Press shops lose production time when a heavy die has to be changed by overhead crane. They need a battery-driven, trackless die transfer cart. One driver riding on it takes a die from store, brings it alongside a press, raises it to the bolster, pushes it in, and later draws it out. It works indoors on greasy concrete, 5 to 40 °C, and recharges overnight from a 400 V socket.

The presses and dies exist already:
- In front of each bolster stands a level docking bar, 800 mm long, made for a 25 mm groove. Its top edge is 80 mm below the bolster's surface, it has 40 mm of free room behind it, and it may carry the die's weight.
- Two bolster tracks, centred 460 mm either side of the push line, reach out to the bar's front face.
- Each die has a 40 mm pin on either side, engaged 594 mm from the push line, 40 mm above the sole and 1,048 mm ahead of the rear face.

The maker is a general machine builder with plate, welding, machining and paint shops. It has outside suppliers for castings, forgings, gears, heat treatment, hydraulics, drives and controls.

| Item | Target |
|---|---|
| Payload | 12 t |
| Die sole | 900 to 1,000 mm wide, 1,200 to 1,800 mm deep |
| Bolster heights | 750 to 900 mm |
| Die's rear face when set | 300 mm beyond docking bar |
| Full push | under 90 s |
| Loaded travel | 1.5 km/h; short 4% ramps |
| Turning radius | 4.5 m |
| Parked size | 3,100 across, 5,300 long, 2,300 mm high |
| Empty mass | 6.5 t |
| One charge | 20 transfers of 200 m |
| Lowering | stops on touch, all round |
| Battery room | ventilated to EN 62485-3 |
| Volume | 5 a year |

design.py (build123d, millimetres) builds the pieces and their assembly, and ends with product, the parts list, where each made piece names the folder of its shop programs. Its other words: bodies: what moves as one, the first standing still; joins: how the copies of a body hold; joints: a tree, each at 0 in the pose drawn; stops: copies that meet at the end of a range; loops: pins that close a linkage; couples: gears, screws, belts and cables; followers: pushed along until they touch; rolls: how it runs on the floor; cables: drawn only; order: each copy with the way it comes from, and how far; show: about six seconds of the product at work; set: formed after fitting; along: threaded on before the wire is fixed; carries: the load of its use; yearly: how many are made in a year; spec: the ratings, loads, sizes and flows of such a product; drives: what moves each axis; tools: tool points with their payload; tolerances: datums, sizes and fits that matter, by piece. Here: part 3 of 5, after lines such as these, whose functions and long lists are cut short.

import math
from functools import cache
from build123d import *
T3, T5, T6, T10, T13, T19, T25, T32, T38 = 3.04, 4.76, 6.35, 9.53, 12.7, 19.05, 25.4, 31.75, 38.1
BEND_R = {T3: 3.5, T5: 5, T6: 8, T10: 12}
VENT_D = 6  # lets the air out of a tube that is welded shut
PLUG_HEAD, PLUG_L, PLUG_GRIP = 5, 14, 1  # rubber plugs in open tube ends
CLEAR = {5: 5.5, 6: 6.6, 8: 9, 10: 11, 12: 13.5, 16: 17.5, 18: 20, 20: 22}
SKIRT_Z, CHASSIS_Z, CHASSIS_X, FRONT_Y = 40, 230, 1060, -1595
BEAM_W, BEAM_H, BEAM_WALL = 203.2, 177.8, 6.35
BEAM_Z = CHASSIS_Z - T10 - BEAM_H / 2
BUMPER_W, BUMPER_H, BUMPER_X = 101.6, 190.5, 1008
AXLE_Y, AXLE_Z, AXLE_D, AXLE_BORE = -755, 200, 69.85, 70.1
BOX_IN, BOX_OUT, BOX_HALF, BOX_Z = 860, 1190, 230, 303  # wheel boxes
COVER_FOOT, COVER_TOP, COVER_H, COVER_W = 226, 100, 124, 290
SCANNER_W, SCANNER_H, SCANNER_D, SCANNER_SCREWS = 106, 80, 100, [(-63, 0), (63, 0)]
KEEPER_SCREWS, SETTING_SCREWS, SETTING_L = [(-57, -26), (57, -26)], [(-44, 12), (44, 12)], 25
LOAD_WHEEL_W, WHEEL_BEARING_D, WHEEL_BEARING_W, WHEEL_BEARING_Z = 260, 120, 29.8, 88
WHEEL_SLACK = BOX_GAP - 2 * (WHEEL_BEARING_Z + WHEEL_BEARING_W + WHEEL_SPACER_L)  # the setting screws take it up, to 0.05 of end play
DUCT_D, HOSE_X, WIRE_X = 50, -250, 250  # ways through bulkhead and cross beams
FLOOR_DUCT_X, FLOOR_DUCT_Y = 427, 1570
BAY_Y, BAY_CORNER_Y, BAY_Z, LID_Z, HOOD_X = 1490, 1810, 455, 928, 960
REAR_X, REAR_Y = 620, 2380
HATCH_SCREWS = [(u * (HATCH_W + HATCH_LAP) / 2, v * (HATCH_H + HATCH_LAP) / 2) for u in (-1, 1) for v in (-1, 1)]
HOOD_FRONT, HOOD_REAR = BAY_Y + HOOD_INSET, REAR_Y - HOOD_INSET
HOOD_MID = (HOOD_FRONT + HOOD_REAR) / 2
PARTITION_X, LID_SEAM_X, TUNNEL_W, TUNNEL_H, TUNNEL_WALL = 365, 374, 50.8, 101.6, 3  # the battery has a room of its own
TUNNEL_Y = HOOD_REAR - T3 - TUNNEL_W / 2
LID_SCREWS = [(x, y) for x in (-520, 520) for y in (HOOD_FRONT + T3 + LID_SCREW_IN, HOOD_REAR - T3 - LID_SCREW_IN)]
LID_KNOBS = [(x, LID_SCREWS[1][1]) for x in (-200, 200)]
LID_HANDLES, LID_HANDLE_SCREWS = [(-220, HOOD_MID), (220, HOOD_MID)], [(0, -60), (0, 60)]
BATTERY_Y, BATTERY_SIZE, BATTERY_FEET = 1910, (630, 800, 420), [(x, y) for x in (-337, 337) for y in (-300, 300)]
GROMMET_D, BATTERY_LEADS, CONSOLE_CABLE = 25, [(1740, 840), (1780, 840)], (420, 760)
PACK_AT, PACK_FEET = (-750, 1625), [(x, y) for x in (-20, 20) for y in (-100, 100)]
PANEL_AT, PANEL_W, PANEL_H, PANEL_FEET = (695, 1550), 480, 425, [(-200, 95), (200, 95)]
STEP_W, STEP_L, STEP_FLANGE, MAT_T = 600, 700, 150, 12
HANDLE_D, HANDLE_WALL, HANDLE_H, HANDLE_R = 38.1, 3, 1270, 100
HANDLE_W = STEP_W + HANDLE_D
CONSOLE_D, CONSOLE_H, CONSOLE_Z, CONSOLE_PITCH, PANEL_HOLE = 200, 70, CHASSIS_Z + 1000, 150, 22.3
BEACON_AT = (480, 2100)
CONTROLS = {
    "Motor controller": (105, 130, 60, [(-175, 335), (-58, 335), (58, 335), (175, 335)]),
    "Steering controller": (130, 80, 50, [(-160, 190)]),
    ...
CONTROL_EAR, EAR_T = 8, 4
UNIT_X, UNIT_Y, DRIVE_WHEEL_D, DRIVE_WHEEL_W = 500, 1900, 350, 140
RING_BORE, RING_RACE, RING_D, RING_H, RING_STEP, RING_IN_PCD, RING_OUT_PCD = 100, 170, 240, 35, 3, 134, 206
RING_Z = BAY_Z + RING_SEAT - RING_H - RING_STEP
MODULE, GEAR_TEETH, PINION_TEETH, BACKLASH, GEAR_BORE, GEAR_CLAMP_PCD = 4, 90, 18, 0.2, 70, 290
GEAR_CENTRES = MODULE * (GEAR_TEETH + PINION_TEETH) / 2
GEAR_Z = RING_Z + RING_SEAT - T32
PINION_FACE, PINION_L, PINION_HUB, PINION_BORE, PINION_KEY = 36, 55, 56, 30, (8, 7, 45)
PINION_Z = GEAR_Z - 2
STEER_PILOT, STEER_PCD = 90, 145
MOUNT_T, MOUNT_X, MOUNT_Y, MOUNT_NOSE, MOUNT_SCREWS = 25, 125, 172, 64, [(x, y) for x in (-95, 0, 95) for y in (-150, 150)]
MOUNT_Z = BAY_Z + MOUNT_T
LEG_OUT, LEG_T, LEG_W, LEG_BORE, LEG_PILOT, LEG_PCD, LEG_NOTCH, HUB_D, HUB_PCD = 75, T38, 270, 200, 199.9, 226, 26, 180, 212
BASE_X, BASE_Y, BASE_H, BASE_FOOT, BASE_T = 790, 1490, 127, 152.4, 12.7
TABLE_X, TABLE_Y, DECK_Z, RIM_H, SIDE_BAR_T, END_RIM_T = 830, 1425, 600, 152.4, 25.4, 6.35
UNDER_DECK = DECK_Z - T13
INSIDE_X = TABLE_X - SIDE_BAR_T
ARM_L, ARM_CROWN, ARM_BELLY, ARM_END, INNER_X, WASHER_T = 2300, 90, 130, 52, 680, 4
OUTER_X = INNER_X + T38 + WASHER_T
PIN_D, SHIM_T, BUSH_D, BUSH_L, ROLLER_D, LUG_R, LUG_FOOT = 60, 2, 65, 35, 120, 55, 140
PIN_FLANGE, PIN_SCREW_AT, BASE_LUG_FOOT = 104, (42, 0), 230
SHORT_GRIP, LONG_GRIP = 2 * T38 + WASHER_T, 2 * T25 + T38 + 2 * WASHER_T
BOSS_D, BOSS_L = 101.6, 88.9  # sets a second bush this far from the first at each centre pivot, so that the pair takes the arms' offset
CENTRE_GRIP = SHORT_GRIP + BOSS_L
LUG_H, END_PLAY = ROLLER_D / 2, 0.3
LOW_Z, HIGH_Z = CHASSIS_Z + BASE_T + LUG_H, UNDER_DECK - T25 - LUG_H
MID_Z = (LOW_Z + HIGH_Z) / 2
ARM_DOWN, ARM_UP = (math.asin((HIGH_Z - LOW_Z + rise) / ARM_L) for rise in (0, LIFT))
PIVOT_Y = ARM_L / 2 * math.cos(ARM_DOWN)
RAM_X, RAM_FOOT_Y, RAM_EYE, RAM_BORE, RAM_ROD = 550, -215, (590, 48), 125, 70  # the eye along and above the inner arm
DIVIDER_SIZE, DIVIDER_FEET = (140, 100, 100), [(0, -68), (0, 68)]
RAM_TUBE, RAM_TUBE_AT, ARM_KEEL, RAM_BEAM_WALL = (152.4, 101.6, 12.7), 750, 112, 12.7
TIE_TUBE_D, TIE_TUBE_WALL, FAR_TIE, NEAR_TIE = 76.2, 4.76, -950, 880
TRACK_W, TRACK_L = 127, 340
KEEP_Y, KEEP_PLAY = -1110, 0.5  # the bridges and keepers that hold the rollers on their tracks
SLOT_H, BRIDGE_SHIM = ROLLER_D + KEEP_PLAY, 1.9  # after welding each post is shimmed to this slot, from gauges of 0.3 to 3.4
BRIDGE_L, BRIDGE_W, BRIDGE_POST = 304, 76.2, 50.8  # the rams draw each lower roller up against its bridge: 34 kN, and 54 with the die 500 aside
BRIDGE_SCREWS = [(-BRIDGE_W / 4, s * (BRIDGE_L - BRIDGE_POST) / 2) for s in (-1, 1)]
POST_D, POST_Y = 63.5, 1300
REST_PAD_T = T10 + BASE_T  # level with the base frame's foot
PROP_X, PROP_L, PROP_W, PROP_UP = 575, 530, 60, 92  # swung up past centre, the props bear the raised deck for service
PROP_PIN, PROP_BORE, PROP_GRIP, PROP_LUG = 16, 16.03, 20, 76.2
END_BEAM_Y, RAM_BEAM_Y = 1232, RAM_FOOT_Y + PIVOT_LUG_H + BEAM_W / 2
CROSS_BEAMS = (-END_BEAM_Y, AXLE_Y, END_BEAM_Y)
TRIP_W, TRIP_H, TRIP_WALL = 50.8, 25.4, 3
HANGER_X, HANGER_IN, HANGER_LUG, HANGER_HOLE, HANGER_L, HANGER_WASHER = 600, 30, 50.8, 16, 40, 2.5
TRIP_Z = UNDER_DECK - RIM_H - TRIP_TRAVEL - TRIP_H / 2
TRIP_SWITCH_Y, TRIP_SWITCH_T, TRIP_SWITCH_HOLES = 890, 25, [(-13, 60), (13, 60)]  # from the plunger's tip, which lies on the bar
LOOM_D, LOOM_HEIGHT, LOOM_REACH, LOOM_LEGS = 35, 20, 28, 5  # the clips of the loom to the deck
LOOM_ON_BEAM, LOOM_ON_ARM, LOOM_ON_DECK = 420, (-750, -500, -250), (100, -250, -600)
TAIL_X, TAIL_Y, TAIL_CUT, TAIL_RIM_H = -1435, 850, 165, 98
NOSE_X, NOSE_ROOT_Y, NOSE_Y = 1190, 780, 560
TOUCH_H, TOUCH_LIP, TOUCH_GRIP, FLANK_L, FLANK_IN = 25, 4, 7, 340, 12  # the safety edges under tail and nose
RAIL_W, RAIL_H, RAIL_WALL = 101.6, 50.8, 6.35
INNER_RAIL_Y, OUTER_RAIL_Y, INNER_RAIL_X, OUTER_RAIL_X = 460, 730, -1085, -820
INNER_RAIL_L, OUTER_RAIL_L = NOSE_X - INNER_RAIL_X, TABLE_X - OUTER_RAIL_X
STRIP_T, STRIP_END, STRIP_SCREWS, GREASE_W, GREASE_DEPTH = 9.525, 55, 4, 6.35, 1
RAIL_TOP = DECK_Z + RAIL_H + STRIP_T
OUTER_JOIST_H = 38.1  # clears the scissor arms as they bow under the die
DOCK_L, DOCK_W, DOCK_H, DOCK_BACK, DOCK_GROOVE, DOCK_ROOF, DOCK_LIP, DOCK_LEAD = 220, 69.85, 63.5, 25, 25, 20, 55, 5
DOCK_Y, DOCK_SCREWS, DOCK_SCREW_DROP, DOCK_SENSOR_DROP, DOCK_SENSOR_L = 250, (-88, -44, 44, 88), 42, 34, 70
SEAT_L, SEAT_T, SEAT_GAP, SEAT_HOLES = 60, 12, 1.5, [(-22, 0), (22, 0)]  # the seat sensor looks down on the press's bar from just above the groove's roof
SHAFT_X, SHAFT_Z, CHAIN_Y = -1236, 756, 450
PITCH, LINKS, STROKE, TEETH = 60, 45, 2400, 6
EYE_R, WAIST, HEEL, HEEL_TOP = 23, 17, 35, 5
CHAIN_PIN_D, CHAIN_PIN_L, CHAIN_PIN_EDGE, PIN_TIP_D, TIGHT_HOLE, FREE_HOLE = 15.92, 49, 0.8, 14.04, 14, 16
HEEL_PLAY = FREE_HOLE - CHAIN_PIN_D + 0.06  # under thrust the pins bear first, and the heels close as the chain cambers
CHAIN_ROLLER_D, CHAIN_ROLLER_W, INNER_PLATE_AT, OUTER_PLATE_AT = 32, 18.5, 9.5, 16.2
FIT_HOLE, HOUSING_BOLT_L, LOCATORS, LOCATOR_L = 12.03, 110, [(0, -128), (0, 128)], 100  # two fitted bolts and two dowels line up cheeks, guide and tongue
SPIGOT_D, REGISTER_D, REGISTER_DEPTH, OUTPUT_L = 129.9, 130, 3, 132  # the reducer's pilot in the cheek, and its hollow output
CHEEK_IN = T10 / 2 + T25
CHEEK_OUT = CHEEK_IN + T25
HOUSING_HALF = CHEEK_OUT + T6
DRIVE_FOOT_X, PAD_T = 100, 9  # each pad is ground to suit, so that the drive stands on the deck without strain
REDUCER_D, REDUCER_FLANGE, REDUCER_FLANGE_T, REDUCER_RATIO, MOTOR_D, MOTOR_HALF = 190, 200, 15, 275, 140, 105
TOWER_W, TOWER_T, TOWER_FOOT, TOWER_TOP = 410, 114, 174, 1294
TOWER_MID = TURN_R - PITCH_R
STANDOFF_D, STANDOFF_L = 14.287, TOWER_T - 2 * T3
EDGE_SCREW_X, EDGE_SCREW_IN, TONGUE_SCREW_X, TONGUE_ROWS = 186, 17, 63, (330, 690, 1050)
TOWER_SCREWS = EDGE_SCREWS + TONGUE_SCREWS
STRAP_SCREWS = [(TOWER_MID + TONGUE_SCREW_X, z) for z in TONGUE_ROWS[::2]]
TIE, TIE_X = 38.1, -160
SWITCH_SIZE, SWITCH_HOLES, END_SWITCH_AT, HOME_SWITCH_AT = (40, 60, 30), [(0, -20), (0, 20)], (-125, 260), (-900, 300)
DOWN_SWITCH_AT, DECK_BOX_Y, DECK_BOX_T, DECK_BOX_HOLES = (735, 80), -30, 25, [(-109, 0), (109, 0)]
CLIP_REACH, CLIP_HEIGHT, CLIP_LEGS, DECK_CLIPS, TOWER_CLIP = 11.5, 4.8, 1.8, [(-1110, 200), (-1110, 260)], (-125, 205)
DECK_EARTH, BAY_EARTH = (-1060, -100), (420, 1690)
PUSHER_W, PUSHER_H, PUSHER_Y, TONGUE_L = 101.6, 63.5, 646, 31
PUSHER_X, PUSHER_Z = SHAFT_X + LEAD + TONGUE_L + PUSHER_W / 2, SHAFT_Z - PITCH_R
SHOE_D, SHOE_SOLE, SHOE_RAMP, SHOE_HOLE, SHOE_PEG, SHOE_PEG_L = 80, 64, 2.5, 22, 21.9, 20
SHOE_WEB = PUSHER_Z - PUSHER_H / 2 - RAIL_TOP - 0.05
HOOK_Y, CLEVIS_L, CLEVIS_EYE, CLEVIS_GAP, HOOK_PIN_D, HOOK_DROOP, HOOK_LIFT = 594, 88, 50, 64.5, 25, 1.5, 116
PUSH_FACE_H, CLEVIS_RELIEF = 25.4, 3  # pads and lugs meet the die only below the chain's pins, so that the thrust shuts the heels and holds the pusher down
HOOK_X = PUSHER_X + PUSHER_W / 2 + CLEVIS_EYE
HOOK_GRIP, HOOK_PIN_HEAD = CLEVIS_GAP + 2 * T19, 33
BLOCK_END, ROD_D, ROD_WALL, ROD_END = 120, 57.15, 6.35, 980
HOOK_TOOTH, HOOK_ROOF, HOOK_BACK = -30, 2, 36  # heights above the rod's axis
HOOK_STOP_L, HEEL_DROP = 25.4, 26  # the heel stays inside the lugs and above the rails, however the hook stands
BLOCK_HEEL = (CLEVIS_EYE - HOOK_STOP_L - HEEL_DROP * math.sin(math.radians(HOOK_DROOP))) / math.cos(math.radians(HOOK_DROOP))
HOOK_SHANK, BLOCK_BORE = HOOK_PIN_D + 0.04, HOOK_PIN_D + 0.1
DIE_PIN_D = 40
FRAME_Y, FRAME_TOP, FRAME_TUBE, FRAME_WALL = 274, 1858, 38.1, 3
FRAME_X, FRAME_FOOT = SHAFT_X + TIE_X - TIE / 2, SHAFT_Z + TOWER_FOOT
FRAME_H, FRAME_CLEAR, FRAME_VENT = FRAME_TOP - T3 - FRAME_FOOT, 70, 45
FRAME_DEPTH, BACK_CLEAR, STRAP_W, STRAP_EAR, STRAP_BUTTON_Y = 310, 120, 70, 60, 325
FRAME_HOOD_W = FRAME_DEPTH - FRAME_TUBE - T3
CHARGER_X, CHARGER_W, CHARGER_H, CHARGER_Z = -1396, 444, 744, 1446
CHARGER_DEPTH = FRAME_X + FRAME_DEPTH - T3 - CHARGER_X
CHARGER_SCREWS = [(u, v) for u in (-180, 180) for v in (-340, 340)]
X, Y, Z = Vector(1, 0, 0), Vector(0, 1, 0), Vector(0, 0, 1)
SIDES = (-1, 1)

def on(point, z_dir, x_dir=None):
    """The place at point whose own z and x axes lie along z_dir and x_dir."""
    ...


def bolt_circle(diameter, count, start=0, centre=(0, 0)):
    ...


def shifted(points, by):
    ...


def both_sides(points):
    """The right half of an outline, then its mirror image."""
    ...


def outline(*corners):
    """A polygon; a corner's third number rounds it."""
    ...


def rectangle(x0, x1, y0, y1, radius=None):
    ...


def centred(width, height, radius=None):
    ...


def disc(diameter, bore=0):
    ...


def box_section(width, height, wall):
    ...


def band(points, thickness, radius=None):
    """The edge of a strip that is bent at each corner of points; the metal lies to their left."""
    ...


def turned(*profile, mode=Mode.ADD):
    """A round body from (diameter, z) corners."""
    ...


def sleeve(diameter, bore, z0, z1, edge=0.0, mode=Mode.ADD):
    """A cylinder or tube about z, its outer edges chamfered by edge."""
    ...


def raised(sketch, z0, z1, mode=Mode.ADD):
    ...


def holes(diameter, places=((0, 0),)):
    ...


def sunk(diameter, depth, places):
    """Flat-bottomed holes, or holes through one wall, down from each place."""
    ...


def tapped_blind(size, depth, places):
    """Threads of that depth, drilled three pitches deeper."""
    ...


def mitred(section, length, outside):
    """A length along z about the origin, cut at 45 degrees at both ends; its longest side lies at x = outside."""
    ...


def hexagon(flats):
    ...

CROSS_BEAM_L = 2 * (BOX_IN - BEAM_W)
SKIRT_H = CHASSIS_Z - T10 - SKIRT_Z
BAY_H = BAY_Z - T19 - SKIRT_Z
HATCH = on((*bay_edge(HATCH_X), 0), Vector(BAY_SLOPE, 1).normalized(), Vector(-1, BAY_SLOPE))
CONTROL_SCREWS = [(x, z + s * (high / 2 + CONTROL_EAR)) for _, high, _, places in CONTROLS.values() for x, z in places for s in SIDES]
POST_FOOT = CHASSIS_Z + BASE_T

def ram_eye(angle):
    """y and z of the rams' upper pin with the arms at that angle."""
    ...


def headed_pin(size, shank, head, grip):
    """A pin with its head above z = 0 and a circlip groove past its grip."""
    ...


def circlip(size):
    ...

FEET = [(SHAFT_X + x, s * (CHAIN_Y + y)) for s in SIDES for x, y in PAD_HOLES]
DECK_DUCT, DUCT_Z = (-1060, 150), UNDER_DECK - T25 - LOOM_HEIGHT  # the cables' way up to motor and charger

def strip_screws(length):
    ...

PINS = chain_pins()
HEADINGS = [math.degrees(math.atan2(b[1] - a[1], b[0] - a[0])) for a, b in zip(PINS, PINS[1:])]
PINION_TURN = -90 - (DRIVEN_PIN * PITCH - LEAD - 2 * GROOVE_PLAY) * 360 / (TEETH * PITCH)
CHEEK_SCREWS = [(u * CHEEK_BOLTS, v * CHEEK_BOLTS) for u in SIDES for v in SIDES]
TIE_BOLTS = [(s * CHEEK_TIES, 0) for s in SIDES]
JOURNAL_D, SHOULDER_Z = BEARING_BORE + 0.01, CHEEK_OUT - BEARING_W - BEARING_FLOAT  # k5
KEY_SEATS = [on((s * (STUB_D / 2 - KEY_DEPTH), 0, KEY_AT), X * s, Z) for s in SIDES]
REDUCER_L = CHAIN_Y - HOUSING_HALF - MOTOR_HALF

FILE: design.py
def make_push_encoder():
    with BuildPart() as p:
        sleeve(MOTOR_D + 24, 24.2, -MOTOR_HALF, -90, edge=1)
    return p.part


def make_push_rotor():
    half = MOTOR_HALF + REDUCER_L - OUTPUT_L - 0.2
    with BuildPart() as p:
        sleeve(24, 0, -half, half)
        sleeve(82, 0, -39.8, MOTOR_HALF - 0.2)
    return p.part


def make_cross_tie():
    half = CHAIN_Y - T10 / 2
    with BuildPart() as p:
        extrude(centred(TIE, TIE), half, both=True)
        tapped_blind(12, 26, [on((0, 0, s * half), Z * s) for s in SIDES])
    return p.part


# Pusher and hooks

def make_pusher_bar():
    with BuildPart() as hole:
        turned((0, 0), (SHOE_HOLE, 0), (SHOE_HOLE, -SHOE_PEG_L - 2), (0, -SHOE_PEG_L - 2 - 0.3 * SHOE_HOLE))
    with BuildPart() as p:
        extrude(centred(PUSHER_W, PUSHER_H), PUSHER_Y, both=True)
        with Locations(*[on((0, -PUSHER_H / 2, s * INNER_RAIL_Y), -Y) for s in SIDES]):
            add(hole.part, mode=Mode.SUBTRACT)
    return p.part


def make_chain_lug(stock=0):
    """Its heel butts on the first inner link's, as a link's would."""
    heel, sole = (HEEL_PLAY - PITCH) / 2 - stock, 4 - PUSHER_H / 2
    with BuildPart() as p:
        extrude(outline((TONGUE_L, sole), (TONGUE_L, EYE_R), (-WAIST, EYE_R, 16), (heel, -HEEL_TOP - 2 * stock), (heel, sole)), T32 / 2, both=True)
        holes(FREE_HOLE)
    return p.part


def make_push_pad():
    with BuildPart() as p:
        extrude(centred(T19, PUSH_FACE_H), RAIL_W / 2, both=True)
    return p.part


def make_clevis_lug():
    end, half = CLEVIS_L - CLEVIS_EYE, PUSHER_H / 2
    with BuildPart() as p:
        extrude(outline((-CLEVIS_EYE, -half), (end, -half), (end, PUSH_FACE_H - half), (end - CLEVIS_RELIEF, half), (-CLEVIS_EYE, half)), T19 / 2, both=True)
        holes(HOOK_PIN_D)
    return p.part


def make_pusher_shoe():  # a flat sole with a ramp all round, to slide from the rail onto the press's bolster and back
    with BuildPart() as p:
        turned((0, -SHOE_PEG_L), (SHOE_PEG - 2, -SHOE_PEG_L), (SHOE_PEG, 1 - SHOE_PEG_L), (SHOE_PEG, 0), (SHOE_D, 0), (SHOE_D, SHOE_WEB - SHOE_RAMP), (SHOE_SOLE, SHOE_WEB), (0, SHOE_WEB))
    return p.part


HEEL_LINE = [(0, PUSHER_H / 2), (-BLOCK_HEEL, 16), (-BLOCK_HEEL, -HEEL_DROP), (-16, -PUSHER_H / 2)]


def make_hook_block():
    half = PUSHER_H / 2
    with BuildPart() as p:
        extrude(outline(*HEEL_LINE, (BLOCK_END, -half), (BLOCK_END, half)), half, both=True)
        holes(BLOCK_BORE)
    return p.part


def make_hook_stop():
    with BuildPart() as p:
        extrude(centred(HOOK_STOP_L, T13), CLEVIS_GAP / 2, both=True)
    return p.part


def make_hook_rod():
    with BuildPart() as p:
        extrude(disc(ROD_D, ROD_D - 2 * ROD_WALL), ROD_END - T6 - BLOCK_END)
    return p.part


def make_rod_cap():
    with BuildPart() as p:
        extrude(disc(ROD_D), T6)
        holes(VENT_D, [(0, 19)])
    return p.part


def make_hook():
    """Its ramp climbs the bolster's edge and rides over a side pin up to 50 above the die's sole, and the notch drops onto the pin."""
    heel, face = 15, 15 + DIE_PIN_D + 4
    toe = face + 18
    tip = toe + HOOK_BACK - HOOK_TOOTH
    with BuildPart() as p:
        extrude(outline((0, HOOK_TOOTH), (heel, HOOK_TOOTH), (heel, HOOK_ROOF, 15), (face, HOOK_ROOF, 15), (face, HOOK_TOOTH), (toe, HOOK_TOOTH), (tip, HOOK_BACK, 2),
                        (heel, HOOK_BACK), (0, -HOOK_TOOTH)), T32 / 2, both=True)
    return p.part


def make_hook_pin():
    return headed_pin(HOOK_PIN_D, HOOK_SHANK, HOOK_PIN_HEAD, HOOK_GRIP)


def make_hook_circlip():
    return circlip(HOOK_PIN_D)


# Charger and its frame: x across, y up, z out of the door

POST_VENT = on((FRAME_TUBE / 2, 0, FRAME_VENT), X)  # lets the air out while the frame is welded; a screw closes it


def make_frame_post():
    with BuildPart() as p:
        extrude(box_section(FRAME_TUBE, FRAME_TUBE, FRAME_WALL), FRAME_H + T3)
        top, half = FRAME_H + T3, FRAME_TUBE / 2
        extrude(Plane.XZ * outline((-half - 1, top + 1), (half + 1, top - FRAME_TUBE - 1), (half + 1, top + 1)), FRAME_TUBE, both=True, mode=Mode.SUBTRACT)
        sunk(6, FRAME_WALL, [POST_VENT])
    return p.part


def make_frame_header():
    with BuildPart() as p:
        mitred(box_section(FRAME_TUBE, FRAME_TUBE, FRAME_WALL), 2 * FRAME_Y, -FRAME_TUBE / 2)
    return p.part


def make_frame_sill():
    with BuildPart() as p:
        extrude(box_section(FRAME_TUBE, FRAME_TUBE, FRAME_WALL), FRAME_HOOD_W)
    return p.part


def make_sill_plug():
    shank = FRAME_TUBE - 2 * FRAME_WALL + PLUG_GRIP
    with BuildPart() as p:
        extrude(centred(FRAME_TUBE, FRAME_TUBE, 2 * FRAME_WALL), PLUG_HEAD)
        raised(box_section(shank, shank, 2.5), -PLUG_L, 0)
    return p.part


def make_frame_hood():  # in two halves that meet on top
    with BuildPart() as p:
        extrude(band([(FRAME_Y - 3, FRAME_CLEAR), (FRAME_Y - 3, FRAME_H), (0, FRAME_H)], T3), FRAME_HOOD_W / 2, both=True)
    return p.part


def make_frame_back():
    with BuildPart() as p:
        extrude(rectangle(3 - FRAME_Y, FRAME_Y - 3, BACK_CLEAR, FRAME_H, BEND_R[T3] + T3), T3)
        holes(CLEAR[8], shifted(CHARGER_SCREWS, (0, CHARGER_Z - FRAME_FOOT)))
    return p.part


STRAP_HALF, STRAP_X = CHAIN_Y - TOWER_T / 2, FRAME_X + FRAME_DEPTH + T5


def make_frame_strap():
    with BuildPart() as p:
        extrude(band(both_sides([(STRAP_HALF, -STRAP_EAR), (STRAP_HALF, 0)]), T5), STRAP_W / 2, both=True)
        holes(CLEAR[8], [on((0, SHAFT_X + STRAP_SCREWS[0][0] - STRAP_X, 0), X)])
        holes(CLEAR[8], [on((u, 0, CHARGER_Z + v - SHAFT_Z - TONGUE_ROWS[0]), Y) for u, v in CHARGER_SCREWS[::2]])
        holes(PANEL_HOLE, [on((s * STRAP_BUTTON_Y, 0, 0), Y) for s in SIDES])  # IEC 60947-5-1, 22 mm
    return p.part


GLANDS = [(45, -35), (-20, -120)]


def make_charger():
    with BuildPart() as p:
        raised(centred(CHARGER_W, CHARGER_H, 4), -CHARGER_DEPTH, 0)
        raised(centred(CHARGER_W + 2, CHARGER_H + 2) - centred(CHARGER_W - 6, CHARGER_H - 6), -20, -18, Mode.SUBTRACT)  # the door's seam
        with BuildSketch():
            with Locations((0, 322)), GridLocations(24, 0, 17, 1):
                Rectangle(13, 64, rotation=-12)  # vents
        extrude(amount=-15, mode=Mode.SUBTRACT)
        raised(Pos(-62, 262) * disc(14), 0, 5)  # lamp
        for x, z in GLANDS:
            extrude(on((x, -CHARGER_H / 2, z), -Y) * disc(30), 24)
        sunk(8, 15, [on((u, v, -CHARGER_DEPTH), -Z) for u, v in CHARGER_SCREWS])
    return p.part


DISPLAY, AMMETER = (75, 140, 190, 236), (0, 48, 205, 232)


def make_charger_panel():
    with BuildPart() as p:
        extrude(rectangle(-168, 200, 120, 246, 4), 2)
        for window in (DISPLAY, AMMETER):
            raised(rectangle(*window), 1, 2, Mode.SUBTRACT)
        with BuildSketch():
            with Locations((185, 190)), GridLocations(0, 25, 1, 4):
                Circle(4)  # the charge's stage lamps
        extrude(amount=4)
        raised(Pos(115, 135) * centred(10, 20, 2), 2, 7)  # rocker
    return p.part


def make_charger_display():
    with BuildPart() as p:
        raised(rectangle(*DISPLAY), 1, 3)
    return p.part


def make_charger_meter():
    with BuildPart() as p:
        raised(rectangle(*AMMETER), 1, 4)
    return p.part


def make_charger_knob():
    with BuildPart() as p:
        sleeve(26, 0, 0, 14, edge=2)
    return p.part


def make_charger_switch():
    with BuildPart() as p:
        sleeve(44, 0, 0, 6, edge=1)
        raised(centred(12, 52, 4), 6, 20)
    return p.part


def make_charger_hinge():
    with BuildPart() as p:
        extrude(centred(16, 62, 3), 10)
    return p.part


# Screws: standard, thread, length. Class 10.9; all but the earth screws go in with medium thread locker.
SCREWS = {
    "Keeper screw": ("ISO4762", 10, 25), "Ring screw": ("ISO4762", 10, 45), "Gear screw": ("ISO4762", 10, 45), "Leg screw": ("ISO4762", 10, 55),
    "Wheel screw": ("ISO4762", 12, 35), "Pinion screw": ("ISO4762", 10, 20), "Floor screw": ("ISO4762", 10, 25), "Control screw": ("ISO4762", 5, 10),
    "Plate screw": ("ISO4762", 16, 45), "Lid screw": ("ISO7380", 8, 12), "Switch screw": ("ISO4762", 5, 35), "Strip screw": ("ISO10642", 6, 16),
    "Dock screw": ("ISO4762", 16, 40), "Cheek screw": ("ISO4762", 12, 30), "Reducer screw": ("ISO4762", 12, 40), "Bridge screw": ("ISO4762", 20, 70),
    "Foot screw": ("ISO4762", 12, 30), "Tie screw": ("ISO4762", 12, 30), "Cover screw": ("ISO7380", 8, 16), "Strap screw": ("ISO4762", 8, 20),
    "Charger screw": ("ISO4762", 8, 20), "Pin screw": ("ISO4762", 8, 20), "Clip screw": ("ISO4762", 5, 10), "Earth screw": ("ISO4762", 6, 12),
    "Hatch screw": ("ISO7380", 8, 12), "Handle screw": ("ISO7380", 8, 12), "Scanner screw": ("ISO4762", 5, 10), "Divider screw": ("ISO4762", 10, 20),
    "Deck screw": ("ISO4762", 5, 35), "Seat screw": ("ISO4762", 5, 20), "Loom screw": ("ISO4762", 6, 16), "Frame screw": ("ISO7380", 6, 10),
}
# Head diameter, head height and key, by thread
HEADS = {
    "ISO4762": {5: (8.5, 5, 4), 6: (10, 6, 5), 8: (13, 8, 6), 10: (16, 10, 8), 12: (18, 12, 10), 16: (24, 16, 14), 20: (30, 20, 17)},
    "ISO7380": {6: (10.5, 3.3, 4), 8: (14, 4.4, 5)},
    "ISO10642": {6: (13.44, 0, 4)},
}


def make_screw(standard, size, length):
    across, high, key = HEADS[standard][size]
    head = {
        "ISO4762": [(size, 0), (across, 0), (across, 0.9 * high), (0.9 * across, high)],
        "ISO7380": [(size, 0), (across, 0), (across, 0.15 * high), (0.85 * across, 0.55 * high), (0.5 * across, high)],
        "ISO10642": [(size, (size - across) / 2), (across, 0)],
    }[standard]
    with BuildPart() as p:
        turned((0, -length), (size - 1.2, -length), (size, 0.6 - length), *head, (0, high))
        raised(hexagon(key), high - 0.6 * key, high, Mode.SUBTRACT)
    return p.part


def make_housing_nut():
    with BuildPart() as p:
        extrude(hexagon(16), 8.4)
        holes(10)
    return p.part


# Where the copies stand. Of a pair, the one at -x or -y comes first.

FLIP_X, FLIP_Y, HALF_TURN = Rot(180, 0, 0), Rot(0, 180, 0), Rot(0, 0, 180)
BOTH_WAYS = (Location(), FLIP_X)
WHEEL_BOXES = [on((s * (BOX_IN + BOX_OUT) / 2, AXLE_Y, AXLE_Z), X * s, Y * s) for s in SIDES]
LOAD_WHEELS = [box * Pos(0, 0, -WHEEL_SLACK / 2) for box in WHEEL_BOXES]
AXLE_ENDS = [box * Pos(0, 0, (BOX_OUT - BOX_IN) / 2) for box in WHEEL_BOXES]
SCANNER = on((0, FRONT_Y, CHASSIS_Z - BUMPER_H / 2), -Y)
BAY_WALLS = [Pos(0, 0, SKIRT_Z + BAY_H / 2) * way for way in (FLIP_Y, Location())]
HATCHES = [wall * HATCH for wall in BAY_WALLS]

UNITS = [Pos(-UNIT_X, UNIT_Y) * HALF_TURN, Pos(UNIT_X, UNIT_Y)]
HUBS = [unit * on((0, 0, DRIVE_WHEEL_D / 2), X) for unit in UNITS]
TRACTION = [hub * Pos(0, 0, LEG_OUT + LEG_T) for hub in HUBS]
PINIONS = [unit * Pos(GEAR_CENTRES, 0, PINION_Z) * Rot(0, 0, 180 / PINION_TEETH) for unit in UNITS]
CONSOLE_Y, GUARD_Y = REAR_Y + CONSOLE_D / 2, REAR_Y + STEP_L - HANDLE_D / 2
HANDLES_Y = (REAR_Y + HANDLE_D / 2, GUARD_Y)
DEVICES = [Pos(k * CONSOLE_PITCH, CONSOLE_Y, CONSOLE_Z) for k in (-1, 0, 1)] + [Pos(*BEACON_AT, LID_Z)]
DECK_BUTTONS = [on((STRAP_X, s * STRAP_BUTTON_Y, SHAFT_Z + TONGUE_ROWS[0]), X) for s in SIDES]
INNER_ARM = on((0, 0, MID_Z), -X, Vector(0, -math.cos(ARM_DOWN), math.sin(ARM_DOWN)))
OUTER_ARM = on((0, 0, MID_Z), -X, Vector(0, -math.cos(ARM_DOWN), -math.sin(ARM_DOWN)))
INNER_MID, OUTER_MID, FORK_HALF = INNER_X + T38 / 2, OUTER_X + T38 / 2, (LONG_GRIP - T25) / 2
BASE_PIVOT, DECK_PIVOT, CENTRE_PIVOT = (PIVOT_Y, LOW_Z), (PIVOT_Y, HIGH_Z), (0, MID_Z)
LOW_ROLLER, HIGH_ROLLER, RAM_FOOT, RAM_HEAD = (-PIVOT_Y, LOW_Z), (-PIVOT_Y, HIGH_Z), (RAM_FOOT_Y, BEAM_Z), ram_eye(ARM_DOWN)
RAM_WAY = (Vector(0, *RAM_HEAD) - Vector(0, *RAM_FOOT)).normalized()
RAMS = [on((s * RAM_X, *RAM_FOOT), RAM_WAY, X) for s in SIDES]
DIVIDER = Pos(0, RAM_BEAM_Y, CHASSIS_Z - T10)
BRIDGES = [Pos(s * (INNER_X + T38 - BRIDGE_W / 2), KEEP_Y, CHASSIS_Z + BASE_T) * way for s, way in zip(SIDES, (HALF_TURN, Location()))]
KEEPERS = [on((s * (OUTER_X + BRIDGE_W / 2), KEEP_Y, UNDER_DECK - T25), -Z, X * s) for s in SIDES]
LOOM_CLIPS = [
    on((LOOM_ON_BEAM, END_BEAM_Y - BEAM_W / 2 - T25, BEAM_Z), -Y, -Z), *[INNER_ARM * Pos(along, 0, T25 - INNER_X) * Rot(0, 0, -90) for along in LOOM_ON_ARM],
    *[on((x, DECK_DUCT[1], UNDER_DECK - T25), -Z, -Y) for x in LOOM_ON_DECK],
]
PROPS = [on((s * PROP_X, POST_Y, POST_FOOT + PROP_W / 2), Y * s, X * -s) for s in SIDES]
PROP_SCREWS = [on(prop.position - Y * PROP_GRIP / 2, -Y) for prop in PROPS]
HANGERS = [on((s * HANGER_X, v * (TABLE_Y - HANGER_IN), TRIP_Z - TRIP_H / 2), -Z) for v in SIDES for s in SIDES]
DOCK_SENSORS = [on((NOSE_X + DOCK_BACK - 1, s * DOCK_Y, DECK_Z - DOCK_SENSOR_DROP), -X) for s in SIDES]
SEAT_SENSORS = [on((NOSE_X + DOCK_BACK + DOCK_GROOVE / 2, s * (DOCK_Y - DOCK_L / 2), DECK_Z - DOCK_ROOF / 2), Y * -s) for s in SIDES]
NOSE_DUCT = on((NOSE_X, 0, UNDER_DECK - RAIL_W / 2), X)
FLANKS = [on(((TABLE_X + NOSE_X) / 2, s * (NOSE_ROOT_Y + NOSE_Y) / 2, UNDER_DECK), -Z, Vector(NOSE_X - TABLE_X, s * (NOSE_Y - NOSE_ROOT_Y))) * Pos(0, s * FLANK_IN) for s in SIDES]
DECK_BOX = on((-TABLE_X, DECK_BOX_Y, UNDER_DECK - RIM_H / 2), -X)
CHAINS = [on((SHAFT_X, s * CHAIN_Y, SHAFT_Z), -Y) for s in SIDES]
OUTWARD = [CHAINS[0], CHAINS[1] * FLIP_X]
INWARD = [CHAINS[0] * FLIP_X, CHAINS[1]]
FACES = [OUTWARD[0], INWARD[0], OUTWARD[1], INWARD[1]]
SHAFTS = [chain * Rot(0, 0, PINION_TURN) * way for chain, way in zip(CHAINS, BOTH_WAYS[::-1])]
LINK_PLACES = [Pos((a[0] + b[0]) / 2, (a[1] + b[1]) / 2) * Rot(0, 0, heading) for a, b, heading in zip(PINS, PINS[1:], HEADINGS)]
PUSH_MOTOR = on((SHAFT_X, 0, SHAFT_Z), Y)
HOOKS = [on((HOOK_X, s * HOOK_Y, PUSHER_Z), -Y) * Rot(0, 0, -HOOK_DROOP) for s in SIDES]
HOOK_PINS = [on((HOOK_X, s * (HOOK_Y + HOOK_GRIP / 2), PUSHER_Z), Y * s) for s in SIDES]
DOOR = on((CHARGER_X, 0, CHARGER_Z), -X, -Y)
FRAME_POSTS = [on((FRAME_X + FRAME_TUBE / 2, s * (FRAME_Y - FRAME_TUBE / 2), FRAME_FOOT), Z, Y * -s) for s in SIDES]
FRAME_SILLS = [on((FRAME_X + FRAME_TUBE, s * (FRAME_Y - FRAME_TUBE / 2 + FRAME_WALL), FRAME_FOOT + FRAME_CLEAR - FRAME_TUBE / 2), X) for s in SIDES]
FRAME_BACK = on((FRAME_X + FRAME_DEPTH, 0, FRAME_FOOT), -X, -Y)
TRIP_SWITCHES = [on((s * (INSIDE_X - TRIP_SWITCH_T / 2), v * TRIP_SWITCH_Y, TRIP_Z + TRIP_H / 2), Z, Y * s) for s in SIDES for v in SIDES]
SWITCHES = [  # deck down, pusher home, tail of the chain
    on((*DOWN_SWITCH_AT, CHASSIS_Z + BASE_T), Z, Y), Pos(*HOME_SWITCH_AT, DECK_Z + T25), CHAINS[1] * Pos(*END_SWITCH_AT, T10 / 2),
]
CLIPS = [*[Pos(x, y, DECK_Z) for x, y in DECK_CLIPS], CHAINS[1] * Pos(*TOWER_CLIP, T10 / 2)]


def across(x, *pivots, x_dir=None, sense=-1):
    """Places at -x and +x on each pivot of the lift, their z axes pointing inward (-1) or outward."""
    return [on((s * x, *pivot), X * s * sense, x_dir) for pivot in pivots for s in SIDES]


def spread(frames, points, z=0.0):
    """Each of points, at height z, in each of frames."""
    return [frame * Pos(*point, z) for frame in frames for point in points]


def lifted(frames, z):
    return spread(frames, [(0, 0)], z)


def on_panel(points, out=0.0):
    return [on((PANEL_AT[0] + x, PANEL_AT[1] + T6 + out, BAY_Z + z), Y) for x, z in points]


SHORT_PINS = [
    *across(INNER_X, HIGH_ROLLER, x_dir=-INNER_ARM.x_axis.direction), *across(OUTER_X + T38, LOW_ROLLER, x_dir=-OUTER_ARM.x_axis.direction, sense=1),
    *across(INNER_X, DECK_PIVOT, x_dir=Z),
]
CENTRE_PINS = across(OUTER_X + T38, CENTRE_PIVOT, x_dir=-OUTER_ARM.x_axis.direction, sense=1)
PIN_TAILS = [pin * FLIP_X * Pos(0, 0, grip + END_PLAY) for pins, grip in ((SHORT_PINS, SHORT_GRIP), (CENTRE_PINS, CENTRE_GRIP)) for pin in pins]
LONG_PINS = [
    *across(INNER_MID - LONG_GRIP / 2, BASE_PIVOT, x_dir=-Z), *across(RAM_X - LONG_GRIP / 2, RAM_FOOT), *across(RAM_X - LONG_GRIP / 2, RAM_HEAD, x_dir=INNER_ARM.x_axis.direction),
]

AT = {
    # Chassis
    "Main beam": [on((s * (BOX_IN - BEAM_W / 2), BAY_Y, BEAM_Z), -Y) for s in SIDES],
    "Cross beam": [on((0, y, BEAM_Z), X) for y in CROSS_BEAMS],
    "Ram beam": [on((0, RAM_BEAM_Y, BEAM_Z), X)],
    "Ram gusset": [Pos(s * CROSS_BEAM_L / 2, AXLE_Y + BEAM_W / 2, BEAM_Z - (BEAM_H - T13) / 2) * way for s, way in zip(SIDES, (FLIP_Y, Location()))],
    "Bumper": [on((0, FRONT_Y + BUMPER_W / 2, CHASSIS_Z - BUMPER_H / 2), X)],
    "Scanner guard": [Pos(0, FRONT_Y, CHASSIS_Z - BUMPER_H / 2 + SCANNER_H / 2 + 10)],
    "Scanner": [SCANNER],
    "Scanner screw": spread([SCANNER], SCANNER_SCREWS, EAR_T),
    "Nose plate": [Pos(0, 0, CHASSIS_Z - T10)],
    "Corner plate": [Pos(0, 0, CHASSIS_Z - T10 / 2) * way for way in (FLIP_Y, Location())],
    "Nose skirt": [Pos(0, 0, SKIRT_Z + SKIRT_H / 2) * way for way in (FLIP_Y, Location())],
    "Corner skirt": [Pos(0, 0, SKIRT_Z + SKIRT_H / 2) * way for way in (FLIP_Y, Location())],
    "Top plate": [Pos(0, 0, CHASSIS_Z - T10 / 2) * way for way in (FLIP_Y, Location())],
    "Side skirt": [on((s * (CHASSIS_X - T6 / 2), 0, SKIRT_Z), X) for s in SIDES],
    "Wheel cheek": lifted(AXLE_ENDS, BOX_IN - BOX_OUT),
    "Outer cheek": [on((x, AXLE_Y, AXLE_Z), X) for x in (-BOX_OUT, BOX_OUT - T25)],
    "Box end": [on((s * (BOX_IN + BOX_OUT) / 2, AXLE_Y + v * BOX_HALF, (SKIRT_Z + BOX_Z) / 2), Y * -v) for s in SIDES for v in SIDES],
    "Wheel cover": spread(WHEEL_BOXES, [(0, BOX_Z - AXLE_Z)]),
    "Cover gable": [box * Pos(0, BOX_Z - AXLE_Z, s * (COVER_W - T5) / 2) for box in WHEEL_BOXES for s in SIDES],
    "Load axle": AXLE_ENDS,
    "Axle keeper": AXLE_ENDS,
    "Keeper screw": spread(AXLE_ENDS, KEEPER_SCREWS, T10),
    "Setting screw": spread(AXLE_ENDS, SETTING_SCREWS, SETTING_L - T25 - WHEEL_SLACK),
    "Load wheel": LOAD_WHEELS,
    "Load tyre": LOAD_WHEELS,
    "Bearing cone": lifted([wheel * way for wheel in LOAD_WHEELS for way in BOTH_WAYS], WHEEL_BEARING_Z),
    "Bearing cup": lifted([wheel * way for wheel in LOAD_WHEELS for way in BOTH_WAYS], WHEEL_BEARING_Z),
    "Wheel seal": lifted([wheel * way for wheel in LOAD_WHEELS for way in BOTH_WAYS], LOAD_WHEEL_W / 2 - 10),
    "Wheel spacer": lifted([wheel * way for wheel in LOAD_WHEELS for way in BOTH_WAYS], WHEEL_BEARING_Z + WHEEL_BEARING_W),
    # Power compartment
    "Bulkhead": [on((0, BAY_Y + T13, SKIRT_Z), -Y)],
    "Bay wall": BAY_WALLS,
    "Hatch cover": HATCHES,
    "Hatch screw": spread(HATCHES, HATCH_SCREWS, T3),
    "Bay web": [on((s * (BOX_IN - T13 / 2), 0, SKIRT_Z), X) for s in SIDES],
    "Bay gusset": [Pos(s * (BOX_IN - T13), BAY_Y + T13, BEAM_Z + v * (BEAM_H - T13) / 2) * way for v in SIDES for s, way in zip(SIDES, (FLIP_Y, Location()))],
    "Bay floor": [Pos(0, 0, BAY_Z - T19)],
    "Hood front": [on((0, HOOD_FRONT + T3, BAY_Z), -Y)],
    "Hood left": [Pos(0, 0, BAY_Z)],
    "Hood right": [Pos(0, 0, BAY_Z)],
    "Cable tunnel": [on((0, TUNNEL_Y, BAY_Z + TUNNEL_H / 2), X)],
    "Pump partition": [on((-PARTITION_X - T3, 0, BAY_Z), X)],
    "Control partition": [on((PARTITION_X, 0, BAY_Z), X)],
    "Lid": [Pos(0, HOOD_MID, LID_Z)],
    "Pump lid": [Pos(0, 0, LID_Z) * FLIP_X],
    "Control lid": [Pos(0, 0, LID_Z) * FLIP_X],
    "Lid lug": [Pos(x, y, LID_Z - T3 - T10) * Rot(0, 0, 180 * (y > HOOD_MID)) for x, y in LID_SCREWS + LID_KNOBS],
    "Lid screw": [Pos(x, y, LID_Z) for x, y in LID_SCREWS],
    "Lid knob": [Pos(x, y, LID_Z) for x, y in LID_KNOBS],
    "Lid handle": [Pos(x, y, LID_Z) for x, y in LID_HANDLES],
    "Handle screw": spread([Pos(x, y, LID_Z) * FLIP_X for x, y in LID_HANDLES], LID_HANDLE_SCREWS, T3),
    "Console": [Pos(0, CONSOLE_Y, CONSOLE_Z) * FLIP_X],
    "Step": [on((0, REAR_Y + STEP_L, CHASSIS_Z), -Y)],
    "Presence mat": [Pos(0, (REAR_Y + GUARD_Y) / 2, CHASSIS_Z)],
    "Grab handle": [Pos(0, y, CHASSIS_Z - STEP_FLANGE) for y in HANDLES_Y],
    "Handle plug": [on((s * HANDLE_W / 2, y, CHASSIS_Z - STEP_FLANGE), -Z) for y in HANDLES_Y for s in SIDES],
    "Back guard": [on((0, GUARD_Y, CHASSIS_Z), -Y)],
    "Stop button": DEVICES[:1] + DECK_BUTTONS,
    "Joystick": DEVICES[1:2],
    "Key switch": DEVICES[2:3],
    "Beacon": DEVICES[3:],
    "Panel nut": lifted([device * FLIP_X for device in DEVICES], T3) + lifted([button * FLIP_X for button in DECK_BUTTONS], T5),
    "Grommet": [on((CONSOLE_CABLE[0], HOOD_REAR, CONSOLE_CABLE[1]), -Y), *[on((PARTITION_X + T3, y, z), -X) for y, z in BATTERY_LEADS]],
    "Duct grommet": [
        *lifted(UNITS, MOUNT_Z), *[on((s * FLOOR_DUCT_X, FLOOR_DUCT_Y, BAY_Z - T19), -Z) for s in SIDES], *[on((x, BAY_Y + T13, BEAM_Z), Y) for x in (HOSE_X, WIRE_X)],
        *[on((x, y + s * BEAM_W / 2, BEAM_Z), Y * s) for x, y in [(HOSE_X, END_BEAM_Y), *[(WIRE_X, y) for y in (*CROSS_BEAMS, RAM_BEAM_Y)]] for s in SIDES],
        SCANNER * Pos(0, 0, -BUMPER_W) * FLIP_X, *[way * on((-TABLE_X, DECK_DUCT[1], DUCT_Z), -X) for way in (HALF_TURN, Location())], Pos(*DECK_DUCT, DECK_Z), NOSE_DUCT,
    ],
    "Cable clip": CLIPS,
    "Clip screw": spread(CLIPS, [(-CLIP_REACH, 0)], CLIP_LEGS),
    "Clip pad": LOOM_CLIPS,
    "Loom clip": LOOM_CLIPS,
    "Loom screw": spread(LOOM_CLIPS, [(-LOOM_REACH, 0)], LOOM_LEGS),
    "Earth screw": [Pos(*BAY_EARTH, BAY_Z), Pos(*DECK_EARTH, DECK_Z)],
    "Battery": [Pos(0, BATTERY_Y, BAY_Z)],
    "Power pack": [Pos(*PACK_AT, BAY_Z)],
    "Control plate": [Pos(*PANEL_AT, BAY_Z)],
    **{name: on_panel(unit[3]) for name, unit in CONTROLS.items()},
    "Control screw": on_panel(CONTROL_SCREWS, EAR_T),
    "Floor screw": spread(UNITS, bolt_circle(STEER_PCD, 4, 45, (GEAR_CENTRES, 0)), MOUNT_Z + 12) + spread([Pos(*PANEL_AT)], PANEL_FEET, BAY_Z + T6)
    + spread([Pos(*PACK_AT)], PACK_FEET, BAY_Z + 8) + spread([Pos(0, BATTERY_Y)], BATTERY_FEET, BAY_Z + 8),
    "Proximity switch": SWITCHES,
    "Switch screw": spread(SWITCHES, SWITCH_HOLES, SWITCH_SIZE[2]),
    # Steered drive units
    "Steering plate": lifted(UNITS, BAY_Z),
    "Plate screw": spread(UNITS, MOUNT_SCREWS, MOUNT_Z),
    "Slewing outer": lifted(UNITS, RING_Z),
    "Slewing inner": lifted(UNITS, RING_Z),
    "Ring screw": spread(UNITS, bolt_circle(RING_OUT_PCD, 6, 30), MOUNT_Z),
    "Steering gear": lifted(UNITS, GEAR_Z),
    "Gear screw": spread(UNITS, bolt_circle(RING_IN_PCD, 6, 30), RING_Z + RING_H - 11),
    "Steering motor": spread(UNITS, [(GEAR_CENTRES, 0)], MOUNT_Z),
    "Steering shaft": PINIONS,
    "Steering pinion": PINIONS,
    "Pinion key": [pinion * on((PINION_BORE / 2 - 4, 0, PINION_L / 2), X, Z) for pinion in PINIONS],
    "Pinion washer": [pinion * FLIP_X for pinion in PINIONS],
    "Pinion screw": lifted([pinion * FLIP_X for pinion in PINIONS], 3),
    "Fork leg": lifted(HUBS, LEG_OUT),
    "Cable guard": lifted(UNITS, GEAR_Z - LEG_NOTCH - T5),
    "Leg screw": spread(TRACTION, bolt_circle(LEG_PCD, 6)),
    "Wheel gearbox": HUBS,
    "Wheel hub": HUBS,
    "Traction motor": TRACTION,
    "Traction rotor": TRACTION,
    "Traction brake": TRACTION,
    "Traction encoder": TRACTION,
    "Drive wheel": HUBS,
    "Drive tyre": HUBS,
    "Wheel screw": spread([hub * FLIP_X for hub in HUBS], bolt_circle(HUB_PCD, 6), 10),
    # Lift table
    "Base side": [on((s * BASE_X, 0, CHASSIS_Z), Y * s, X * -s) for s in SIDES],
    "Base end": [on((0, s * BASE_Y, CHASSIS_Z), X * -s, Y * -s) for s in SIDES],
    "Rest pad": [Pos(x, y, POST_FOOT - REST_PAD_T) for x, y in ((0, -END_BEAM_Y), (0, END_BEAM_Y), (-PROP_X, END_BEAM_Y), (PROP_X, END_BEAM_Y))],
    "Prop lug": lifted(PROP_SCREWS, -PROP_GRIP - T19),
    "Service prop": PROPS,
    "Prop screw": PROP_SCREWS,
    "Rest post": [Pos(0, -POST_Y, POST_FOOT), *[Pos(s * INNER_MID, POST_Y, POST_FOOT) for s in SIDES]],  # the rear pair stands on the base frame
    "Rest block": [Pos(s * INNER_MID, KEEP_Y + BRIDGE_SCREWS[0][1], POST_FOOT + SLOT_H + T38) for s in SIDES],
    "Base lug": [on((s * INNER_MID + v * FORK_HALF, *BASE_PIVOT), X, -Z) for s in SIDES for v in SIDES],
    "Pivot lug": [on((s * RAM_X + v * FORK_HALF, *RAM_FOOT), X, Y) for s in SIDES for v in SIDES],
    "Bridge post": spread(BRIDGES + KEEPERS, [(0, y) for _, y in BRIDGE_SCREWS]),
    "Bridge shim": spread(BRIDGES + KEEPERS, [(0, y) for _, y in BRIDGE_SCREWS], SLOT_H - BRIDGE_SHIM),
    "Roller bridge": lifted(BRIDGES, SLOT_H),
    "Bridge screw": spread(BRIDGES + KEEPERS, BRIDGE_SCREWS, SLOT_H + T38),
    "Inner arm": [INNER_ARM * Pos(0, 0, -s * INNER_MID) for s in SIDES],
    "Outer arm": [OUTER_ARM * Pos(0, 0, -s * OUTER_MID) for s in SIDES],
    "Pivot boss": across(INNER_X, CENTRE_PIVOT),
    "Ram tube": [INNER_ARM * Pos(RAM_TUBE_AT, 0)],
    "Ram lug": [INNER_ARM * Pos(*RAM_EYE, -s * RAM_X + v * FORK_HALF) for s in SIDES for v in SIDES],
    "Inner tie": [INNER_ARM * Pos(FAR_TIE, 0)],
    "Outer tie": [OUTER_ARM * Pos(along, 0) for along in (NEAR_TIE, FAR_TIE)],
    "Lift roller": across(OUTER_MID, HIGH_ROLLER) + across(INNER_MID, LOW_ROLLER),
    "Lift bush": across(INNER_MID, BASE_PIVOT, CENTRE_PIVOT) + across(INNER_MID - BOSS_L, CENTRE_PIVOT) + across(OUTER_MID, HIGH_ROLLER)
    + across(INNER_MID, LOW_ROLLER) + across(OUTER_MID, DECK_PIVOT),
    "Thrust washer": across(OUTER_X - WASHER_T / 2, HIGH_ROLLER, LOW_ROLLER, DECK_PIVOT, CENTRE_PIVOT, BASE_PIVOT) + across(INNER_X - WASHER_T / 2, BASE_PIVOT),
    "Short pin": SHORT_PINS,
    "Centre pin": CENTRE_PINS,
    "Long pin": LONG_PINS,
    "Shim ring": PIN_TAILS,
    "Lift circlip": lifted(PIN_TAILS, SHIM_T),
    "Pin screw": spread(SHORT_PINS + CENTRE_PINS + LONG_PINS, [PIN_SCREW_AT], 6),
    "Ram barrel": RAMS,
    "Ram rod": RAMS,
    "Flow divider": [DIVIDER],
    "Divider screw": spread([DIVIDER], DIVIDER_FEET, 8),
    # Deck
    "Centre plate": [Pos(0, 0, UNDER_DECK)],
    "Wing plate": [Pos(0, 0, UNDER_DECK) * way for way in (HALF_TURN, Location())],
    "Tail plate": [Pos(0, 0, UNDER_DECK)],
    "Deck nose": [Pos(0, 0, UNDER_DECK)],
    "Side bar": [way * on((SIDE_BAR_T / 2 - TABLE_X, 0, UNDER_DECK - RIM_H / 2), -Y) for way in (Location(), HALF_TURN)],
    "End bar": [on((0, s * POST_Y, UNDER_DECK - RIM_H / 2), X) for s in SIDES],
    "End rim": [on((0, s * TABLE_Y, UNDER_DECK - RIM_H / 2), Y * -s) for s in SIDES],
    "Tail side": [on((0, s * (TAIL_Y - T6 / 2), UNDER_DECK), -Y) for s in SIDES],
    "Tail corner": [Pos(TAIL_X + TAIL_CUT / 2, s * (TAIL_Y - TAIL_CUT / 2)) * Rot(0, 0, -45 * s) * on((0, 0, UNDER_DECK - TAIL_RIM_H / 2), X) for s in SIDES],
    "Tail rim": [on((TAIL_X, 0, UNDER_DECK - TAIL_RIM_H / 2), X)],
    "Tail rib": [on((0, s * CHAIN_Y, UNDER_DECK), -Y) for s in SIDES],
    "Nose rib": [on((0, s * INNER_RAIL_Y, UNDER_DECK), -Y) for s in SIDES],
    "Nose bar": [on((NOSE_X - T19 / 2, 0, UNDER_DECK - RAIL_W / 2), -Y)],
    "Joist": [on((0, s * INNER_RAIL_Y, UNDER_DECK - RAIL_H / 2), X) for s in SIDES],
    "Outer joist": [on((0, s * OUTER_RAIL_Y, UNDER_DECK - OUTER_JOIST_H / 2), X) for s in SIDES],
    "Roller track": [on((s * (INSIDE_X - TRACK_W / 2), v * (POST_Y - (SIDE_BAR_T + TRACK_L) / 2), UNDER_DECK - T25 / 2), -Y) for v in SIDES for s in SIDES],
    "Deck keeper": spread(KEEPERS, [(BRIDGE_SCREWS[0][0], 0)], SLOT_H),
    "Deck lug": [on((s * INNER_MID, *DECK_PIVOT), X, Z) for s in SIDES],
    "Hanger lug": [way * Pos(s * HANGER_X, TABLE_Y - END_RIM_T - HANGER_LUG / 2, UNDER_DECK - RIM_H) for way in (HALF_TURN, Location()) for s in SIDES],
    "Switch pad": [Pos(*HOME_SWITCH_AT, DECK_Z)],
    "Home stop": [on((0, 0, 0), -Y)],
    "Inner rail": [on((INNER_RAIL_X, s * INNER_RAIL_Y, DECK_Z + RAIL_H / 2), X) for s in SIDES],
    "Outer rail": [on((OUTER_RAIL_X, s * OUTER_RAIL_Y, DECK_Z + RAIL_H / 2), X) for s in SIDES],
    "Inner strip": [Pos(INNER_RAIL_X, s * INNER_RAIL_Y, RAIL_TOP - STRIP_T / 2) for s in SIDES],
    "Outer strip": [Pos(OUTER_RAIL_X, s * OUTER_RAIL_Y, RAIL_TOP - STRIP_T / 2) for s in SIDES],
    "Strip screw": [Pos(INNER_RAIL_X + x, s * INNER_RAIL_Y, RAIL_TOP) for s in SIDES for x in strip_screws(INNER_RAIL_L)]
    + [Pos(OUTER_RAIL_X + x, s * OUTER_RAIL_Y, RAIL_TOP) for s in SIDES for x in strip_screws(OUTER_RAIL_L)],
    "Docking bar": [on((NOSE_X, s * DOCK_Y, DECK_Z), -Z, Y) for s in SIDES],
    "Dock screw": [on((NOSE_X - T19, s * DOCK_Y + y, DECK_Z - DOCK_SCREW_DROP), -X) for s in SIDES for y in DOCK_SCREWS],
    "Dock sensor": DOCK_SENSORS,
    "Sensor nut": lifted(DOCK_SENSORS, DOCK_BACK - 1 + T19),
    "Seat sensor": SEAT_SENSORS,
    "Seat screw": spread(SEAT_SENSORS, SEAT_HOLES, SEAT_T),
    "Deck box": [DECK_BOX],
    "Trip side": [on((s * (TABLE_X - TRIP_W / 2), 0, TRIP_Z), Y * s, X * -s) for s in SIDES],
    "Trip end": [on((0, s * (TABLE_Y - TRIP_W / 2), TRIP_Z), X * -s, Y * -s) for s in SIDES],
    "Hanger washer": HANGERS,
    "Trip hanger": lifted(HANGERS, HANGER_WASHER),
    "Trip switch": TRIP_SWITCHES,
    "Trip plunger": TRIP_SWITCHES,
    "Tail edge": [Pos(0, 0, UNDER_DECK - TAIL_RIM_H)],
    "Nose edge": [on((NOSE_X - T19 / 2, 0, UNDER_DECK - RAIL_W), -Z, Y)],
    "Flank edge": FLANKS,
    "Deck screw": [switch * on((u, TRIP_SWITCH_T / 2, v), Y) for switch in TRIP_SWITCHES for u, v in TRIP_SWITCH_HOLES] + spread([DECK_BOX], DECK_BOX_HOLES, DECK_BOX_T),
    # Chain drive and towers
    "Housing pad": [Pos(SHAFT_X, 0, DECK_Z) * way * Pos(0, CHAIN_Y) for way in (HALF_TURN, Location())],
    "Chain guide": CHAINS,
    "Guide tongue": CHAINS,
    "Tower rim": [chain * Pos(TOWER_MID, 0, s * STANDOFF_L / 4) * way for chain in CHAINS for s in SIDES for way in (FLIP_Y, Location())],
    "Tower standoff": spread(CHAINS, TOWER_SCREWS),
    "Tower cover": [chain * Pos(0, 0, -s * (TOWER_T - T3) / 2) for chain in CHAINS for s in SIDES],
    "Cover screw": [chain * on((*point, -v * TOWER_T / 2), Z * -v) for chain, s in zip(CHAINS, SIDES) for v in SIDES
                    for point in TOWER_SCREWS if v == s or point not in STRAP_SCREWS],
    "Rear spacer": [chain * Pos(0, 0, -s * v * (T10 + T25) / 2) for chain, s in zip(CHAINS, SIDES) for v in (1, -1)],
    "Front spacer": spread(FACES, TIE_BOLTS[1:], (T10 + T25) / 2),
    "Housing cheek": lifted(FACES, CHEEK_IN),
    "Housing dowel": spread(CHAINS, LOCATORS, -LOCATOR_L / 2),
    "Housing side": lifted(OUTWARD, CHEEK_OUT),
    "Drive side": lifted(INWARD, CHEEK_OUT),
    "Housing bolt": spread(OUTWARD, TIE_BOLTS, CHEEK_OUT),
    "Housing nut": spread(INWARD, TIE_BOLTS, CHEEK_OUT),
    "Cheek screw": spread(OUTWARD, CHEEK_SCREWS, HOUSING_HALF),
    "Foot screw": [Pos(x, y, DECK_Z + PAD_T + T6) for x, y in FEET],
    "Bearing outer": lifted(FACES, SHOULDER_Z),
    "Bearing inner": lifted(FACES, SHOULDER_Z),
    "Pinion shaft": SHAFTS,
    "Shaft key": [shaft * seat for shaft in SHAFTS for seat in KEY_SEATS],
    "Reducer": lifted(INWARD, HOUSING_HALF),
    "Reducer output": lifted(SHAFTS, HOUSING_HALF),
    "Torque limiter": lifted(SHAFTS, HOUSING_HALF),
    "Reducer screw": spread(INWARD, CHEEK_SCREWS, HOUSING_HALF + REDUCER_FLANGE_T),
    "Push motor": [PUSH_MOTOR],
    "Push brake": [PUSH_MOTOR],
    "Push encoder": [PUSH_MOTOR],
    "Push rotor": [PUSH_MOTOR],
    "Outer link": [chain * link * Pos(0, 0, s * (OUTER_PLATE_AT + T6 / 2)) for chain in CHAINS for link in LINK_PLACES[:-1:2] for s in SIDES],
    "End link": lifted([chain * LINK_PLACES[-1] * way for chain in CHAINS for way in (FLIP_Y, Location())], OUTER_PLATE_AT + T13 / 2),
